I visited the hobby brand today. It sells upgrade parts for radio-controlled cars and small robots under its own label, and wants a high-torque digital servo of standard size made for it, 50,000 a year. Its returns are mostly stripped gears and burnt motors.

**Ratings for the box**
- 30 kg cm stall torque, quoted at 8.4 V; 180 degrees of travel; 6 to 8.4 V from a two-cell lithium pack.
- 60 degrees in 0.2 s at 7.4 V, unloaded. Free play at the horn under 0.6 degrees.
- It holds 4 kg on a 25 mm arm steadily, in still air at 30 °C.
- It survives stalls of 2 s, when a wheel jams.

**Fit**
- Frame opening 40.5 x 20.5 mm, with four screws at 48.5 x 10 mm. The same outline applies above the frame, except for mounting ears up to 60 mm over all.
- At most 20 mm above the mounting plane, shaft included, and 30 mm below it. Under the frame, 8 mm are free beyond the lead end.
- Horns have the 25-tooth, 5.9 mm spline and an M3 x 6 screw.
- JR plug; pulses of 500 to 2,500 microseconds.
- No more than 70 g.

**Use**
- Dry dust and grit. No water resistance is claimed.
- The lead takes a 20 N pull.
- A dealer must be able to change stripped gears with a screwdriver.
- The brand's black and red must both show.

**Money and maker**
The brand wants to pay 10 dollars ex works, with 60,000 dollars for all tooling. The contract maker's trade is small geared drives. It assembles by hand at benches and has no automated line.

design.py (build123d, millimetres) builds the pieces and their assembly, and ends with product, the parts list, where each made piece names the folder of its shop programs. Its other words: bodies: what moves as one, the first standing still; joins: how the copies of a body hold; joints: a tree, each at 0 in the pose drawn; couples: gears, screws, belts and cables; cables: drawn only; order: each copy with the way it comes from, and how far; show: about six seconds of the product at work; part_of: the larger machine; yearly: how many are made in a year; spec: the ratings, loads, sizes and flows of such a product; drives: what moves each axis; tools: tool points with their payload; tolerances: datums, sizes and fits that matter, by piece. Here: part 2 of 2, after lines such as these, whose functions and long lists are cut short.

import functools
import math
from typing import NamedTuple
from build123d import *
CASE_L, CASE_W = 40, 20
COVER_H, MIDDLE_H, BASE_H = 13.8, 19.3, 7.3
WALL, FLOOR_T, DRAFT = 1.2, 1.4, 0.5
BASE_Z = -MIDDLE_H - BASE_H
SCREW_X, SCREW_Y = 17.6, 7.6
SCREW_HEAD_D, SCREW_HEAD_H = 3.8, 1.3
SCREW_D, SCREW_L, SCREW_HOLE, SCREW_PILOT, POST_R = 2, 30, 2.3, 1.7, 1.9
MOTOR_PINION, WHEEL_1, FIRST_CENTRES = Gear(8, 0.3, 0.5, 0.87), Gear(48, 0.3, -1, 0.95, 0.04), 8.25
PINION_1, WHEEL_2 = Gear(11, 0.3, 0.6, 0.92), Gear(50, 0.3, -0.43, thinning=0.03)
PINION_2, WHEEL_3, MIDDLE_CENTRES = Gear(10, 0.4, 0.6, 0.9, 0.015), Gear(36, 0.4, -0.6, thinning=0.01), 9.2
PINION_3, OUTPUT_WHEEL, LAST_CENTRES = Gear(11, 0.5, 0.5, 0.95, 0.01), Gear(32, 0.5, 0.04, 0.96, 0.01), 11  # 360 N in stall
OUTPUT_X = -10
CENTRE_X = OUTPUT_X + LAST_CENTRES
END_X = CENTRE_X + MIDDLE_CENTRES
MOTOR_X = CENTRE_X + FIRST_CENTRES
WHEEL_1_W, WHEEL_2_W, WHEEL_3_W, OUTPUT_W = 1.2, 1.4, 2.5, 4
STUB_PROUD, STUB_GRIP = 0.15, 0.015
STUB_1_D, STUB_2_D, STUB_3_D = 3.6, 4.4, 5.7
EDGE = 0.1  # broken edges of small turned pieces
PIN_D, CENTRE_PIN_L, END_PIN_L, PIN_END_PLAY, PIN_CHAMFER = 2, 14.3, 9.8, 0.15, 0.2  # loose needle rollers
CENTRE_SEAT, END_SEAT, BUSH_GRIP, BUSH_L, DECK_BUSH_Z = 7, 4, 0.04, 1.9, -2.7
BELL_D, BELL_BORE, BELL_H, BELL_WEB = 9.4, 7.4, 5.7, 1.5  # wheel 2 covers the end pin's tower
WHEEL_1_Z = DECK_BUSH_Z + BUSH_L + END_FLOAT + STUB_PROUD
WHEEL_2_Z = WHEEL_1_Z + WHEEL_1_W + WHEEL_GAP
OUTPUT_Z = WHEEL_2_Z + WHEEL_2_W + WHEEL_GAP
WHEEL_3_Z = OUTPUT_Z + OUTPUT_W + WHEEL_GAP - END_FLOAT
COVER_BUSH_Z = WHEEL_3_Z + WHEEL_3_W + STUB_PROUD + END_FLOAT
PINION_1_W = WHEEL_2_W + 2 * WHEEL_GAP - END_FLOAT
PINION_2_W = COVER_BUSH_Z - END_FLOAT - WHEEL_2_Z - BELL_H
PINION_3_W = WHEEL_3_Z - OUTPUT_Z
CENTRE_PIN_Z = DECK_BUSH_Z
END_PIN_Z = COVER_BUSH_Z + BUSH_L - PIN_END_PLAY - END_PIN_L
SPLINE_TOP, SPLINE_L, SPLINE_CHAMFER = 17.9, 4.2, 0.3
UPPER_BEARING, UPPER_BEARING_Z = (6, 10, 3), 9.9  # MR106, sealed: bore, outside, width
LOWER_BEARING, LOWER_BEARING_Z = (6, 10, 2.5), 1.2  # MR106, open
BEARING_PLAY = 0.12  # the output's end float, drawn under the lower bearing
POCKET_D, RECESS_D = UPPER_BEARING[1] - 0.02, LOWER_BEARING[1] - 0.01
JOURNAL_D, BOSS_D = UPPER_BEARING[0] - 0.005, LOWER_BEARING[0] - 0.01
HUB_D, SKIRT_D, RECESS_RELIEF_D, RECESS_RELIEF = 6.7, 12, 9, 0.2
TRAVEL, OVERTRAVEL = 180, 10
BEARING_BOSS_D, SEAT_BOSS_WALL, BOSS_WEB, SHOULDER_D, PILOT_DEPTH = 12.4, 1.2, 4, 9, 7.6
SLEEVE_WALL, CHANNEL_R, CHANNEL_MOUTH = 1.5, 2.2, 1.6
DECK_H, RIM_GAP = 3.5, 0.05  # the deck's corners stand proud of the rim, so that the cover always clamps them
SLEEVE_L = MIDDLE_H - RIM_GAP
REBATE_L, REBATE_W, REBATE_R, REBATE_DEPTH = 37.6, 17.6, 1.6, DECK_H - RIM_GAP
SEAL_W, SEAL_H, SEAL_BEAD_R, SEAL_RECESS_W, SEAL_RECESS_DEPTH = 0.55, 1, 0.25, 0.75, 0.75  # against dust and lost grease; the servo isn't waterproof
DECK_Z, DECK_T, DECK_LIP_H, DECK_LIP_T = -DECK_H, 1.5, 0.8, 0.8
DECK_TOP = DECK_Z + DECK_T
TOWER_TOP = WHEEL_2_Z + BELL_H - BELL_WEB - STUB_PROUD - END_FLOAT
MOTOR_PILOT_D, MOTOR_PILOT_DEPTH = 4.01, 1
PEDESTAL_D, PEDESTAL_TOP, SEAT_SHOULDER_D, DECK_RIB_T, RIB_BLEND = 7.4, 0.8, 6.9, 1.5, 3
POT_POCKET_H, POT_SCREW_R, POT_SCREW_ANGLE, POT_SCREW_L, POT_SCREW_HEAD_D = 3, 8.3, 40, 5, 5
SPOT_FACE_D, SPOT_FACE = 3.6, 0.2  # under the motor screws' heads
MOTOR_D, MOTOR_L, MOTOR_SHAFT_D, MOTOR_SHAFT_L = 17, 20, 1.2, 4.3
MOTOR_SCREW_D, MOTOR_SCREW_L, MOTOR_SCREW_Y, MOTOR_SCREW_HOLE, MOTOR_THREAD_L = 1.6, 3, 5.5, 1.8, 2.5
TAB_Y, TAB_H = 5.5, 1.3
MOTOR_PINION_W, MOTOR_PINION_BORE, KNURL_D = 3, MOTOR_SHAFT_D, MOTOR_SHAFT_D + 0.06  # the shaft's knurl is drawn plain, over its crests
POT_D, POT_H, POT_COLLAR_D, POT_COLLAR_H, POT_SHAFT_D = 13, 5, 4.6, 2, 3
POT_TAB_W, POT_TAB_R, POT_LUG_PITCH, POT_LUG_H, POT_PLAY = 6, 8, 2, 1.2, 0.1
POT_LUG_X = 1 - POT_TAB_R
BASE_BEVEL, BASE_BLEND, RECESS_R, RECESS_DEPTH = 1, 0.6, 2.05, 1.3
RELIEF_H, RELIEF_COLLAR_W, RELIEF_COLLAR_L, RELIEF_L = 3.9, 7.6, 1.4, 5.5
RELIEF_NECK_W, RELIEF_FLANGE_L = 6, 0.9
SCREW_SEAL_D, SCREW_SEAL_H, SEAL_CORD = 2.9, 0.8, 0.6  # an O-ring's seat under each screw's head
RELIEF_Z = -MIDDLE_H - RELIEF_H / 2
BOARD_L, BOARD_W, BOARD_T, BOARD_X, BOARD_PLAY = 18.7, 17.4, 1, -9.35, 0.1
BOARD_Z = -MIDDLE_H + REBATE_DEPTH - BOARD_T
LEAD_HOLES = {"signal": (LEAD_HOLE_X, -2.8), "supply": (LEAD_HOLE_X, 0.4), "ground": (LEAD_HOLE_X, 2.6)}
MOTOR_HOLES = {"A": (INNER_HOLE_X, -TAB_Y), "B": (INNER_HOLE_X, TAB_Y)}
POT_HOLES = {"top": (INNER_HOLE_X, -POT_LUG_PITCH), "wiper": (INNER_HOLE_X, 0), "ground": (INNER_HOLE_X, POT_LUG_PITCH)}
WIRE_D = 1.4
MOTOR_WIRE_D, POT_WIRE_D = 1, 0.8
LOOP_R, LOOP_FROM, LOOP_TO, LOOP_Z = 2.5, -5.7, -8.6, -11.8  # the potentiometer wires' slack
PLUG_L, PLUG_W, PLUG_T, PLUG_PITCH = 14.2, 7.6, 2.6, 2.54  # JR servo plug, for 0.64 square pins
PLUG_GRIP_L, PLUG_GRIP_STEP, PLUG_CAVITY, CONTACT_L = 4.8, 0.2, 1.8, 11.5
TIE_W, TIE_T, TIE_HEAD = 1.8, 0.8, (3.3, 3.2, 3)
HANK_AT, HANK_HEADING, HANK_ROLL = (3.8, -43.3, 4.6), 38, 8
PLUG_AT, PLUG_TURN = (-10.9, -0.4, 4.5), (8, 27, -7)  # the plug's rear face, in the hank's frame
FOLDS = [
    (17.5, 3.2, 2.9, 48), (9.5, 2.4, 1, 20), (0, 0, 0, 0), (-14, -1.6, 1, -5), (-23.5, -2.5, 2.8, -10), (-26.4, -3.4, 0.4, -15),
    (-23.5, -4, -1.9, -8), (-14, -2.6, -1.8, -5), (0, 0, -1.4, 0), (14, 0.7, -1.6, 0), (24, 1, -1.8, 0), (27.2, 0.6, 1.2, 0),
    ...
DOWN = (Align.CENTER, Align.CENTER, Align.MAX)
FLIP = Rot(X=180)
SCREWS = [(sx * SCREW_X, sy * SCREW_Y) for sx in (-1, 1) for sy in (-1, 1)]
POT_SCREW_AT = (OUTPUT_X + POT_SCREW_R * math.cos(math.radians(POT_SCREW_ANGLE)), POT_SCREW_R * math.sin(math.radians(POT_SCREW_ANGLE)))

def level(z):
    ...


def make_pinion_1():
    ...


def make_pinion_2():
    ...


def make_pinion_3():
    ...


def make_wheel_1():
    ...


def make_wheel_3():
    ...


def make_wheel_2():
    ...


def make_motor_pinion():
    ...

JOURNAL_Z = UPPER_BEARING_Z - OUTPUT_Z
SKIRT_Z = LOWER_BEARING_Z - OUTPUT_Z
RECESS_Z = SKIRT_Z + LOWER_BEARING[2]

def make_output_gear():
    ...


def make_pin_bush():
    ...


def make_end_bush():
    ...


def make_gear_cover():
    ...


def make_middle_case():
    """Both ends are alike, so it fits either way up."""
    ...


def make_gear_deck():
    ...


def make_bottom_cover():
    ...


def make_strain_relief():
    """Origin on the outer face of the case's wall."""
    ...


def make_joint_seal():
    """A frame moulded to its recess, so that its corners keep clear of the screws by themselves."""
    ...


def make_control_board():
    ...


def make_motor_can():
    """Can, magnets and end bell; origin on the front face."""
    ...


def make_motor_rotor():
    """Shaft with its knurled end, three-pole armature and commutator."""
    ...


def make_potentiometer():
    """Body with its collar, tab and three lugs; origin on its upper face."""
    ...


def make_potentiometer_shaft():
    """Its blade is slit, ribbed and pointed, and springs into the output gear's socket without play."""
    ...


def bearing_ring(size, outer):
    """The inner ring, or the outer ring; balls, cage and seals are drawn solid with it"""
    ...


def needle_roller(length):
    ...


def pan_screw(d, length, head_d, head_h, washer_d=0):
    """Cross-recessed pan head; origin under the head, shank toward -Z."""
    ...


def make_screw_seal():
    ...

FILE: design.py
def make_plug_housing():
    """Origin in its rear face, mouths toward -X, latch windows underneath."""
    forward = (Align.MAX, Align.CENTER, Align.CENTER)
    with BuildPart() as part:
        for length, step in ((PLUG_L, 0), (PLUG_GRIP_L, PLUG_GRIP_STEP)):
            with BuildSketch(Plane.YZ) as section:
                Rectangle(PLUG_W + 2 * step, PLUG_T + 2 * step)
                chamfer(section.vertices().group_by(Axis.Y)[-1], 0.5)
            extrude(amount=-length)
        chamfer(part.faces().sort_by(Axis.X)[0].edges(), 0.2)
        with GridLocations(0, PLUG_PITCH, 1, 3):
            Box(PLUG_L - 1, PLUG_CAVITY, PLUG_CAVITY, align=forward, mode=Mode.SUBTRACT)
            with Locations((-PLUG_GRIP_L - 1, 0, -PLUG_T / 2)):
                Box(2.6, 1.5, 1, align=forward, mode=Mode.SUBTRACT)
        with BuildSketch(Plane.YZ.offset(-PLUG_L)):
            with GridLocations(PLUG_PITCH, 0, 3, 1):
                Rectangle(1.5, 1.5)
        extrude(amount=1, taper=18, mode=Mode.SUBTRACT)
    return part.part


def make_socket_contact():
    """Crimp barrel, lance and box socket; origin at the barrel's mouth."""
    forward = (Align.MAX, Align.CENTER, Align.CENTER)
    with BuildPart() as part:
        Box(CONTACT_L, PLUG_CAVITY, PLUG_CAVITY, align=forward)
        with BuildSketch(Plane.YZ):
            Circle(WIRE_D / 2)
        extrude(amount=-3, mode=Mode.SUBTRACT)
        with Locations((5 - CONTACT_L, 0, 0)):
            Box(5, 1.3, 1.3, align=forward, mode=Mode.SUBTRACT)
        with Locations((PLUG_L - CONTACT_L - PLUG_GRIP_L - 2, 0, -PLUG_CAVITY / 2)):
            Box(1.5, 0.9, 0.6, align=forward)
    return part.part


def make_cable_tie():
    """Drawn tight round the five layers of the hank, which run along X; its tail is cut off flush."""
    across, high = 3 * WIRE_D + 0.2, 5 * WIRE_D + 0.2
    head_x, head_y, head_z = TIE_HEAD
    top, head_at = high / 2 + TIE_T, 0.5 - (across + head_y) / 2
    with BuildPart() as part:
        with BuildSketch(Plane.YZ):
            RectangleRounded(across + 2 * TIE_T, high + 2 * TIE_T, 2 * TIE_T)
        extrude(amount=TIE_W / 2, both=True)
        with BuildSketch(level(top)):
            with Locations((0, head_at)):
                RectangleRounded(head_x, head_y, 0.7)
        extrude(amount=-head_z)
        with BuildSketch(level(top)):
            with Locations((0, 0.5 - across / 2)):
                Trapezoid(head_x - 1, 2, 80)
        extrude(amount=-2 * TIE_T)
        with BuildSketch(Plane.YZ):
            RectangleRounded(across, high, TIE_T)
        extrude(amount=head_x, both=True, mode=Mode.SUBTRACT)
        with Locations((0, head_at, top)):
            Box(TIE_W + 0.3, 2, 1, align=DOWN, mode=Mode.SUBTRACT)
            with Locations((0, 0.4, 0)):
                Box(TIE_W, TIE_T, 1, align=DOWN)
        with Locations((0, 0.4, top)):
            Cylinder(0.7, 0.1, align=DOWN, mode=Mode.SUBTRACT)
    return part.part


POSE = Plane(origin=(0, 0, CASE_W / 2), x_dir=(0, 1, 0), z_dir=(-1, 0, 0)).location
HANK = Pos(*HANK_AT) * Rot(Z=HANK_HEADING) * Rot(X=HANK_ROLL)
PLUG = HANK * Pos(*PLUG_AT) * Rot(*PLUG_TURN)


def place(x, y, z):
    return POSE * Pos(x, y, z)


def point(frame, *p):
    return [round(v, 3) for v in (frame * Pos(*p)).position]


def way(frame, *v):
    return [round(c, 4) for c in ((frame * Pos(*v)).position - frame.position).normalized()]


def wire(d, finish, stations):
    return {"d": d, "finish": finish, "through": [["case", at, heading] for at, heading in stations]}


def inside(*stations):
    """Stations (x, y, z, heading) of a wire inside the case."""
    return [(point(POSE, x, y, z), way(POSE, *heading)) for x, y, z, heading in stations]


def lead_wire(k, finish, hole):
    """One wire of the flat lead, from its hole in the board to its socket; k is its place across the lead."""
    x, y, wall = BOARD_X + hole[0], -k * WIRE_D, -CASE_L / 2
    stations = inside((x, hole[1], BOARD_Z, (0, 0, -1)), (wall + WALL + RELIEF_FLANGE_L, y, RELIEF_Z, (-1, 0, 0)),
                      (wall - RELIEF_L, y, RELIEF_Z, (-1, 0, 0)))
    frames = [place(wall - RELIEF_L, 0, RELIEF_Z), *(HANK * Pos(u, v, h) * Rot(X=twist) for u, v, h, twist in FOLDS), PLUG]
    for before, frame, after in zip(frames, frames[1:], frames[2:]):
        stations.append((point(frame, 0, k * WIRE_D, 0), way(Pos(), *(after.position - before.position))))
    stations.append((point(PLUG, 0, k * PLUG_PITCH, 0), way(PLUG, -1, 0, 0)))
    stations.append((point(PLUG, CONTACT_L - PLUG_L - 2, k * PLUG_PITCH, 0), way(PLUG, -1, 0, 0)))
    return wire(WIRE_D, finish, stations)


def motor_wire(finish, hole):
    x, y, z = BOARD_X + hole[0], hole[1], DECK_Z - MOTOR_L - TAB_H / 2
    down, along = (0, 0, -1), (1, 0, 0)
    return wire(MOTOR_WIRE_D, finish, inside((x, y, BOARD_Z, down), (x, y, z + 4, down), (x + 4, y, z, along), (MOTOR_X - 0.15, y, z, along)))


def pot_wire(finish, hole):
    """With one loose turn, so that the board lifts out on its wires; it steps aside to pass itself."""
    x, y, top, bottom, step = BOARD_X + hole[0], hole[1], LOOP_Z + LOOP_R, LOOP_Z - LOOP_R, POT_LUG_PITCH / 8
    lean, back = step / 3, (-1, 0, 0)
    return wire(POT_WIRE_D, finish, inside(
        (x, y, BOARD_Z + BOARD_T, (0, 0, 1)), (x, y - 2 * step, LOOP_Z, (0, -2 * lean, 1)), (x - LOOP_R, y - 4 * step, top, back), (LOOP_TO, y - 4 * step, top, back),
        (LOOP_TO - LOOP_R, y - 3 * step, LOOP_Z, (0, lean, -1)), (LOOP_TO, y - 2 * step, bottom, (1, lean, 0)), (LOOP_FROM, y - step, bottom, (1, lean, 0)),
        (LOOP_FROM + LOOP_R, y, LOOP_Z, (0, 0, 1)), (LOOP_FROM, y, top, back), (OUTPUT_X + POT_LUG_X + 0.15, y, top, back)))


if __name__ == "__main__":
    pin_bush, case_screw, seal, contact = make_pin_bush(), pan_screw(SCREW_D, SCREW_L, SCREW_HEAD_D, SCREW_HEAD_H), make_joint_seal(), make_socket_contact()
    motor_screw, screw_seal = pan_screw(MOTOR_SCREW_D, MOTOR_SCREW_L, 3.2, 1.3), make_screw_seal()
    # Each gear is turned so that its teeth stand in the gaps of the next
    second_turn = 180 / PINION_2.teeth
    first_turn = (180 - second_turn * WHEEL_2.teeth) / PINION_1.teeth
    rotor_turn = (180 - first_turn * WHEEL_1.teeth) / MOTOR_PINION.teeth
    assembly = Compound(children=[
        place(0, 0, SLEEVE_L / 2 - MIDDLE_H) * make_middle_case(),  # Middle case-1
        POSE * make_gear_cover(),  # Gear cover-1
        place(0, 0, BASE_Z) * make_bottom_cover(),  # Bottom cover-1
        POSE * make_gear_deck(),  # Gear deck-1
        place(-CASE_L / 2, 0, RELIEF_Z) * make_strain_relief(),  # Strain relief-1
        place(BOARD_X, 0, BOARD_Z) * make_control_board(),  # Control board-1
        place(OUTPUT_X, 0, OUTPUT_Z) * make_output_gear(),  # Output gear-1
        place(OUTPUT_X, 0, UPPER_BEARING_Z) * bearing_ring(UPPER_BEARING, False),  # Upper bearing inner ring-1
        place(OUTPUT_X, 0, UPPER_BEARING_Z) * bearing_ring(UPPER_BEARING, True),  # Upper bearing outer ring-1
        place(OUTPUT_X, 0, LOWER_BEARING_Z) * bearing_ring(LOWER_BEARING, False),  # Lower bearing inner ring-1
        place(OUTPUT_X, 0, LOWER_BEARING_Z) * bearing_ring(LOWER_BEARING, True),  # Lower bearing outer ring-1
        place(CENTRE_X, 0, WHEEL_1_Z) * Rot(Z=first_turn) * make_wheel_1(),  # First wheel-1
        place(CENTRE_X, 0, WHEEL_1_Z + WHEEL_1_W) * Rot(Z=first_turn) * make_pinion_1(),  # First pinion-1
        place(END_X, 0, WHEEL_2_Z) * Rot(Z=second_turn) * make_wheel_2(),  # Second wheel-1
        place(END_X, 0, WHEEL_2_Z + BELL_H) * Rot(Z=second_turn) * make_pinion_2(),  # Second pinion-1
        place(CENTRE_X, 0, WHEEL_3_Z) * make_wheel_3(),  # Third wheel-1
        place(CENTRE_X, 0, WHEEL_3_Z) * FLIP * make_pinion_3(),  # Third pinion-1
        place(CENTRE_X, 0, DECK_BUSH_Z) * pin_bush,  # Pin bush-1
        place(CENTRE_X, 0, COVER_BUSH_Z) * pin_bush,  # Pin bush-2
        place(END_X, 0, COVER_BUSH_Z) * make_end_bush(),  # End bush-1
        place(CENTRE_X, 0, CENTRE_PIN_Z) * needle_roller(CENTRE_PIN_L),  # Centre pin-1
        place(END_X, 0, END_PIN_Z) * needle_roller(END_PIN_L),  # End pin-1
        place(MOTOR_X, 0, DECK_Z) * make_motor_can(),  # Motor can-1
        place(MOTOR_X, 0, DECK_Z) * make_motor_rotor(),  # Motor rotor-1
        place(MOTOR_X, 0, DECK_Z + MOTOR_SHAFT_L - MOTOR_PINION_W) * Rot(Z=rotor_turn) * make_motor_pinion(),  # Motor pinion-1
        *[place(MOTOR_X, y, DECK_TOP - SPOT_FACE) * motor_screw for y in (-MOTOR_SCREW_Y, MOTOR_SCREW_Y)],  # Motor screw, thread lock
        place(OUTPUT_X, 0, DECK_Z) * make_potentiometer(),  # Potentiometer-1
        place(OUTPUT_X, 0, DECK_Z) * make_potentiometer_shaft(),  # Potentiometer shaft-1
        place(*POT_SCREW_AT, DECK_Z - POT_H) * FLIP * pan_screw(SCREW_D, POT_SCREW_L, SCREW_HEAD_D, SCREW_HEAD_H, POT_SCREW_HEAD_D),  # Potentiometer screw-1
        *[place(0, 0, z) * seal for z in (-(SEAL_RECESS_DEPTH + RIM_GAP) / 2, SEAL_RECESS_DEPTH / 2 - MIDDLE_H)],  # Joint seal
        *[place(x, y, BASE_Z + RECESS_DEPTH + SCREW_SEAL_H - SEAL_CORD / 2) * screw_seal for x, y in SCREWS],  # Screw seal
        *[place(x, y, BASE_Z + RECESS_DEPTH) * FLIP * case_screw for x, y in SCREWS],  # Case screw
        PLUG * make_plug_housing(),  # Plug housing-1
        *[PLUG * Pos(CONTACT_L + 1 - PLUG_L, k * PLUG_PITCH) * contact for k in (-1, 0, 1)],  # Socket contact
        HANK * make_cable_tie(),  # Cable tie-1
    ])

TOP, BOTTOM = way(POSE, 0, 0, 1), way(POSE, 0, 0, -1)
STALL_TORQUE = 2.94  # N m, 30 kg cm
HORN_REACH = 25


def made(folder, material, finish, **more):
    return {"folder": folder, "material": material, "finish": finish, **more}


def thread(male, d, pitch, start, end):
    return {"male": male, "d": d, "pitch": pitch, "from": list(start), "to": list(end)}


def hinge(name, x, **more):
    return {"name": name, "type": "hinge", "on": "case", "moves": name, "at": point(POSE, x, 0, 0), "axis": TOP, **more}


def couple(follows, drive, pinion_copy, wheel_copy, its_pinion, its_wheel):
    return {"follows": follows, "drive": drive, "ratio": -its_wheel.teeth / its_pinion.teeth, "between": [pinion_copy, wheel_copy]}


def put(copies, side, travel):
    return {"put": [copies] if isinstance(copies, str) else copies, "from": side, "travel": travel}


def group(name, first, *steps):
    return {"group": name, "steps": [{"put": [first] if isinstance(first, str) else first}, *steps]}


def close_size(*at, **more):
    return {"at": list(at), "size": [-CLOSE, CLOSE], **more}


def close_face(*at):
    return {"at": list(at), "place": CLOSE}


def pinion_sizes(gear, width, stub_d, seat):
    """Its lapped bore, its stub, and its length, which sets the end float."""
    root = gear.root_d / 2
    return {"general": GENERAL, "datums": [[0, 0, 0], [root, 0, width]],
            "features": [{"at": [0, 0, 0], "size": [0, BORE_BAND]}, {"at": [stub_d / 2, 0, -seat / 2], "size": [-STUB_BAND, STUB_BAND]}, close_face(root, 0, -seat - STUB_PROUD)]}


def bush_sizes(seat):
    """Its length, which sets the gears' end float together with the pinions'."""
    return {"general": GENERAL, "features": [close_face((PIN_D + seat) / 4, 0, BUSH_L)]}


GENERAL, CLOSE, CENTRES = "ISO 2768-mK", 0.02, 0.04  # plus or minus on fitting sizes, and the zone of a centre
BORE_BAND, STUB_BAND = 0.017, 0.012  # over a pinion's bore, and plus or minus on its stub
GEAR_STEEL, NYLON, BRASS = "case-hardening steel 16MnCr5", "PA6-GF30", "brass C360"
MOTOR = "brushed DC motor 17 x 20, 7.4 V 3.9 A stall, 15 mN m, 15750 rpm, knurled 1.2 mm shaft"
POT = "servo potentiometer 13 mm, 5 kilohm linear, 220 degrees"
UPPER, LOWER = "ball bearing MR106-2RS 6 x 10 x 3", "ball bearing MR106 6 x 10 x 2.5"
JR_PLUG = "JR servo plug, 3 crimp sockets at 2.54 mm, 3 A steady, 5 A peak"

product = {
    "name": "TD-8630MG digital servo, 30 kg cm",
    "yearly": 50000,
    "part_of": "radio-controlled car or small robot",
    "pieces": {
        "Gear cover": made("gear_cover", NYLON, "#1c1d1e plastic"),
        "Middle case": made("middle_case", "aluminium 6063-T6", "#a8180f anodised aluminium"),
        "Bottom cover": made("bottom_cover", NYLON, "#1c1d1e plastic"),
        "Gear deck": made("gear_deck", NYLON, "#1c1d1e plastic"),
        "Strain relief": made("strain_relief", "TPU", "black rubber"),
        "Control board": made("control_board", "FR4", "green plastic"),
        "Output gear": made("output_gear", GEAR_STEEL, "steel"),
        "First wheel": made("first_wheel", GEAR_STEEL, "steel"),
        "First pinion": made("first_pinion", GEAR_STEEL, "steel"),
        "Second wheel": made("second_wheel", GEAR_STEEL, "steel"),
        "Second pinion": made("second_pinion", GEAR_STEEL, "steel"),
        "Third wheel": made("third_wheel", GEAR_STEEL, "steel"),
        "Third pinion": made("third_pinion", GEAR_STEEL, "steel"),
        "Motor pinion": made("motor_pinion", BRASS, "brass"),
        "Pin bush": made("pin_bush", BRASS, "brass"),
        "End bush": made("end_bush", BRASS, "brass"),
        "Joint seal": made("joint_seal", "silicone", "black rubber"),
        "Centre pin": {"bought": f"needle roller {PIN_D} x {CENTRE_PIN_L}, hardened and ground", "material": "bearing steel 100Cr6", "finish": "steel"},
        "End pin": {"bought": f"needle roller {PIN_D} x {END_PIN_L}, hardened and ground", "material": "bearing steel 100Cr6", "finish": "steel"},
        "Upper bearing inner ring": {"bought": UPPER, "material": "bearing steel 100Cr6", "finish": "steel", "grams": 0.25},
        "Upper bearing outer ring": {"bought": UPPER, "material": "bearing steel 100Cr6", "finish": "steel", "grams": 0.5},
        "Lower bearing inner ring": {"bought": LOWER, "material": "bearing steel 100Cr6", "finish": "steel", "grams": 0.2},
        "Lower bearing outer ring": {"bought": LOWER, "material": "bearing steel 100Cr6", "finish": "steel", "grams": 0.35},
        "Motor can": {"bought": MOTOR, "material": "steel", "finish": "zinc steel", "grams": 13,
                      "threads": [thread(False, MOTOR_SCREW_D, 0.35, (0, y, 0), (0, y, -MOTOR_THREAD_L)) for y in (-MOTOR_SCREW_Y, MOTOR_SCREW_Y)]},
        "Motor rotor": {"bought": MOTOR, "material": "steel", "finish": "copper", "grams": 6},
        "Motor screw, thread lock": {"bought": f"ISO7045 M{MOTOR_SCREW_D}x{MOTOR_SCREW_L}"},
        "Potentiometer": {"bought": POT, "material": "PBT-GF30", "finish": "#2f5d3a plastic", "grams": 1.3},
        "Potentiometer shaft": {"bought": POT, "material": "brass", "finish": "brass", "grams": 0.7},
        "Potentiometer screw": {"bought": f"thread-forming washer-head screw {SCREW_D} x {POT_SCREW_L}", "material": "steel", "finish": "zinc steel",
                                "threads": [thread(True, SCREW_D, -0.4, (0, 0, 0), (0, 0, -POT_SCREW_L))]},
        "Case screw": {"bought": f"thread-forming pan head screw {SCREW_D} x {SCREW_L}, cross recess", "material": "steel", "finish": "blackened steel",
                       "threads": [thread(True, SCREW_D, -0.4, (0, 0, -SCREW_L + 8), (0, 0, -SCREW_L))]},
        "Screw seal": {"bought": f"O-ring {SCREW_D} x {SEAL_CORD} NBR", "material": "rubber NBR", "finish": "black rubber"},
        "Plug housing": {"bought": JR_PLUG, "material": "PA6", "finish": "#2a2b2c plastic", "grams": 0.2},
        "Socket contact": {"bought": JR_PLUG, "material": "phosphor bronze", "finish": "brass", "grams": 0.07},
        "Cable tie": {"bought": "nylon cable tie 1.8 x 80", "material": "PA6", "finish": "black plastic", "grams": 0.1},
    },
    "bodies": {
        "case": ["Middle case-1"],
        "output": ["Output gear-1", "Upper bearing inner ring-1", "Lower bearing outer ring-1", "Potentiometer shaft-1"],
        "third gear": ["Third wheel-1", "Third pinion-1"],
        "second gear": ["Second wheel-1", "Second pinion-1"],
        "first gear": ["First wheel-1", "First pinion-1"],
        "rotor": ["Motor rotor-1", "Motor pinion-1"],
    },
    "joins": [
        ["First pinion-1", "First wheel-1", "press"], ["Second pinion-1", "Second wheel-1", "press"], ["Third pinion-1", "Third wheel-1", "press"],
        ["Motor pinion-1", "Motor rotor-1", "press"], ["Motor can-1", "Middle case-1", "glue"],
        ["Upper bearing outer ring-1", "Gear cover-1", "press"], ["Lower bearing outer ring-1", "Output gear-1", "press"],
        ["Pin bush-1", "Gear deck-1", "press"], ["Pin bush-2", "Gear cover-1", "press"], ["End bush-1", "Gear cover-1", "press"],
    ],
    "joints": [
        # The range is the controller's; the stop lug meets its shoulders 10 degrees further on
        hinge("output", OUTPUT_X, range=[-TRAVEL / 2, TRAVEL / 2]),
        hinge("third gear", CENTRE_X), hinge("second gear", END_X), hinge("first gear", CENTRE_X), hinge("rotor", MOTOR_X),
    ],
    "couples": [
        couple("third gear", "output", "Third pinion-1", "Output gear-1", PINION_3, OUTPUT_WHEEL),
        couple("second gear", "third gear", "Second pinion-1", "Third wheel-1", PINION_2, WHEEL_3),
        couple("first gear", "second gear", "First pinion-1", "Second wheel-1", PINION_1, WHEEL_2),
        couple("rotor", "first gear", "Motor pinion-1", "First wheel-1", MOTOR_PINION, WHEEL_1),
    ],
    # 16 mN m at 8.4 V x 286 x 0.65 in stall, a third of it at work; 15,750 rpm at 7.4 V / 286 is 0.18 s for 60 degrees
    "drives": [{"joint": "output", "by": ["Motor can-1", "Motor rotor-1"], "rated": 0.98, "peak": STALL_TORQUE, "speed": 330}],
    # The horn is the user's and isn't fitted: the tool point is its outer hole, with the steady load of 10 kg cm
    "tools": [{"on": "Output gear-1", "at": point(POSE, OUTPUT_X - HORN_REACH, 0, SPLINE_TOP), "payload_kg": 4}],
    # Rails:  battery, 6 to 8.4 V, 1.4 A at work and 4.2 A in stall: red and brown wires of the lead (22 AWG) to J1, then the 5 A fuse F1.
    #         3.3 V, 10 mA: regulator U2, for the controller U1, the potentiometer and the thermistor.
    # Motor:  H-bridge Q1 to Q4, 4.2 A, by two 24 AWG wires from M1. Drivers U3 and U4 never let both switches of a leg be on;
    #         between pulses they short the motor, so that its current runs on smoothly and it brakes.
    # Sensor: potentiometer, by three wires from RV1 to the controller's analogue input; thermistor TH1 at the motor's can.
    # Signal: orange wire of the lead, 500 to 2,500 microseconds. No brake, fan or stop button: cutting the supply stops it.
    # U1's program isn't written: it falls back to 1.4 A after 2 s in stall and outside the range, and to less as the can passes 70 C
    "cables": [
        lead_wire(1, "#f39a22 plastic", LEAD_HOLES["signal"]), lead_wire(0, "#d3222a plastic", LEAD_HOLES["supply"]),
        lead_wire(-1, "#4a2c26 plastic", LEAD_HOLES["ground"]),
        motor_wire("red plastic", MOTOR_HOLES["A"]), motor_wire("black plastic", MOTOR_HOLES["B"]),
        pot_wire("red plastic", POT_HOLES["top"]), pot_wire("yellow plastic", POT_HOLES["wiper"]), pot_wire("green plastic", POT_HOLES["ground"]),
    ],
    "order": [
        group("motor", ["Motor can-1", "Motor rotor-1"], put("Motor pinion-1", TOP, 6)),
        group("deck", "Gear deck-1", put("Pin bush-1", TOP, 10), put("@motor", BOTTOM, 12), put([f"Motor screw, thread lock-{k}" for k in (1, 2)], TOP, 10),
              put(["Potentiometer-1", "Potentiometer shaft-1"], BOTTOM, 18), put("Potentiometer screw-1", BOTTOM, 8)),
        # Each stub goes in with retaining compound; after the press each bore is lapped to size and tried with a plug gauge
        group("first gear", "First wheel-1", put("First pinion-1", TOP, 5)),
        group("second gear", "Second wheel-1", put("Second pinion-1", TOP, 5)),
        group("third gear", "Third wheel-1", put("Third pinion-1", BOTTOM, 5)),
        group("output", "Output gear-1", put(["Lower bearing inner ring-1", "Lower bearing outer ring-1"], BOTTOM, 5)),
        group("cover", "Gear cover-1", put(["Pin bush-2", "End bush-1"], BOTTOM, 14), put(["Upper bearing inner ring-1", "Upper bearing outer ring-1"], BOTTOM, 14)),
        # The lead is already threaded through the strain relief and bonded in it with cyanoacrylate: 75 mm2 hold over 100 N
        group("base", "Bottom cover-1", put("Strain relief-1", TOP, 9), put("Joint seal-2", TOP, 6), put([f"Screw seal-{k}" for k in (1, 2, 3, 4)], BOTTOM, 4)),
        {"put": ["Middle case-1"]},
        # The motor's seat is coated with heat-conducting, neutral-curing (alkoxy) silicone adhesive, which fills the gap round the can
        put("@deck", TOP, 28),
        put(["Centre pin-1", "End pin-1"], TOP, 12),
        # Teeth and pins are greased; the potentiometer is set to mid-travel by its reading, and its wiper's friction keeps it there
        put("@first gear", TOP, 15), put("@second gear", TOP, 13), put("@output", TOP, 12), put("@third gear", TOP, 17),
        put("Joint seal-1", TOP, 20), put("@cover", TOP, 20),
        # All eight wires are soldered before the board is seated, and a bead of the motor's adhesive ties the thermistor to the can
        put("Control board-1", BOTTOM, 12), put("@base", BOTTOM, 12),
        put([f"Case screw-{k}" for k in (1, 2, 3, 4)], BOTTOM, 33),
        # The lead is bought with its contacts crimped on and latched in the housing
        put(["Plug housing-1", "Socket contact-1", "Socket contact-2", "Socket contact-3"], [0, 0, 1], 15),
        put("Cable tie-1", [0, 0, 1], 15),
    ],
    "show": [
        {"move": {"output": TRAVEL / 2}, "seconds": 1.2}, {"move": {"output": -TRAVEL / 2}, "seconds": 2},
        {"move": {"output": 30}, "seconds": 1.5}, {"move": {"output": 0}, "seconds": 1},
    ],
    "spec": {
        "grams": 60,
        "volts": 8.4, "watts": 12,
        "loads": [{"joint": "output", "newton_metres": STALL_TORQUE}],
    },
    # The seats lie within 0.02 of their places from the centre pin's, the motor's within 0.03.
    # A plain mould doesn't hold that, so deck and cover are milled to size after moulding
    "tolerances": {
        "Gear deck": {"general": GENERAL, "datums": [[SCREW_X - POST_R, SCREW_Y, 0], [CENTRE_X, 0, DECK_BUSH_Z + 1], [OUTPUT_X, BOSS_D / 2, LOWER_BEARING_Z + 1]],
                      "features": [close_size(CENTRE_X, 0, DECK_BUSH_Z + 1), close_size(OUTPUT_X, BOSS_D / 2, LOWER_BEARING_Z + 1, position=CENTRES),
                                   close_size(END_X, 0, END_PIN_Z + 1, position=CENTRES), close_size(MOTOR_X, 0, DECK_Z + MOTOR_PILOT_DEPTH / 2, position=1.5 * CENTRES),
                                   close_face(0, -SCREW_Y, DECK_Z), close_face(CENTRE_X, 0, DECK_BUSH_Z), close_face(END_X + PIN_D, 0, TOWER_TOP),
                                   close_face(OUTPUT_X, (BOSS_D + SEAT_SHOULDER_D) / 4, LOWER_BEARING_Z - BEARING_PLAY)]},
        "Gear cover": {"general": GENERAL, "datums": [[0, (CASE_W - WALL) / 2, 0], [CENTRE_X, 0, COVER_BUSH_Z + 1], [OUTPUT_X, 0, UPPER_BEARING_Z + 1]],
                       "features": [close_size(CENTRE_X, 0, COVER_BUSH_Z + 1), close_size(OUTPUT_X, 0, UPPER_BEARING_Z + 1, position=CENTRES),
                                    close_size(END_X, 0, COVER_BUSH_Z + 1, position=CENTRES), close_face(CENTRE_X, 0, COVER_BUSH_Z + BUSH_L), close_face(END_X, 0, COVER_BUSH_Z + BUSH_L),
                                    close_face(OUTPUT_X, (POCKET_D + SHOULDER_D) / 4, UPPER_BEARING_Z + UPPER_BEARING[2])]},
        "Middle case": {"general": GENERAL, "datums": [[-CASE_L / 2 + SEAL_RECESS_W / 3, 0, SLEEVE_L / 2]],
                        "features": [close_face(OUTPUT_X, (REBATE_W + CASE_W - 2 * SLEEVE_WALL) / 4, SLEEVE_L / 2 - REBATE_DEPTH)]},
        "Output gear": {"general": GENERAL, "datums": [[SKIRT_D / 2, 0, OUTPUT_W], [JOURNAL_D / 2, 0, JOURNAL_Z + 1]],
                        "features": [{"at": [JOURNAL_D / 2, 0, JOURNAL_Z + 1], "size": "js5"}, {"at": [0, 0, SKIRT_Z + 1], "size": "JS6", "position": 0.01},
                                     close_face(HUB_D / 2 - EDGE, 0, JOURNAL_Z), close_face((RECESS_D + RECESS_RELIEF_D) / 4, 0, RECESS_Z)]},
        "First pinion": pinion_sizes(PINION_1, PINION_1_W, STUB_1_D, WHEEL_1_W), "Second pinion": pinion_sizes(PINION_2, PINION_2_W, STUB_2_D, BELL_WEB),
        "Third pinion": pinion_sizes(PINION_3, PINION_3_W, STUB_3_D, WHEEL_3_W),
        "Pin bush": bush_sizes(CENTRE_SEAT), "End bush": bush_sizes(END_SEAT),
    },
}
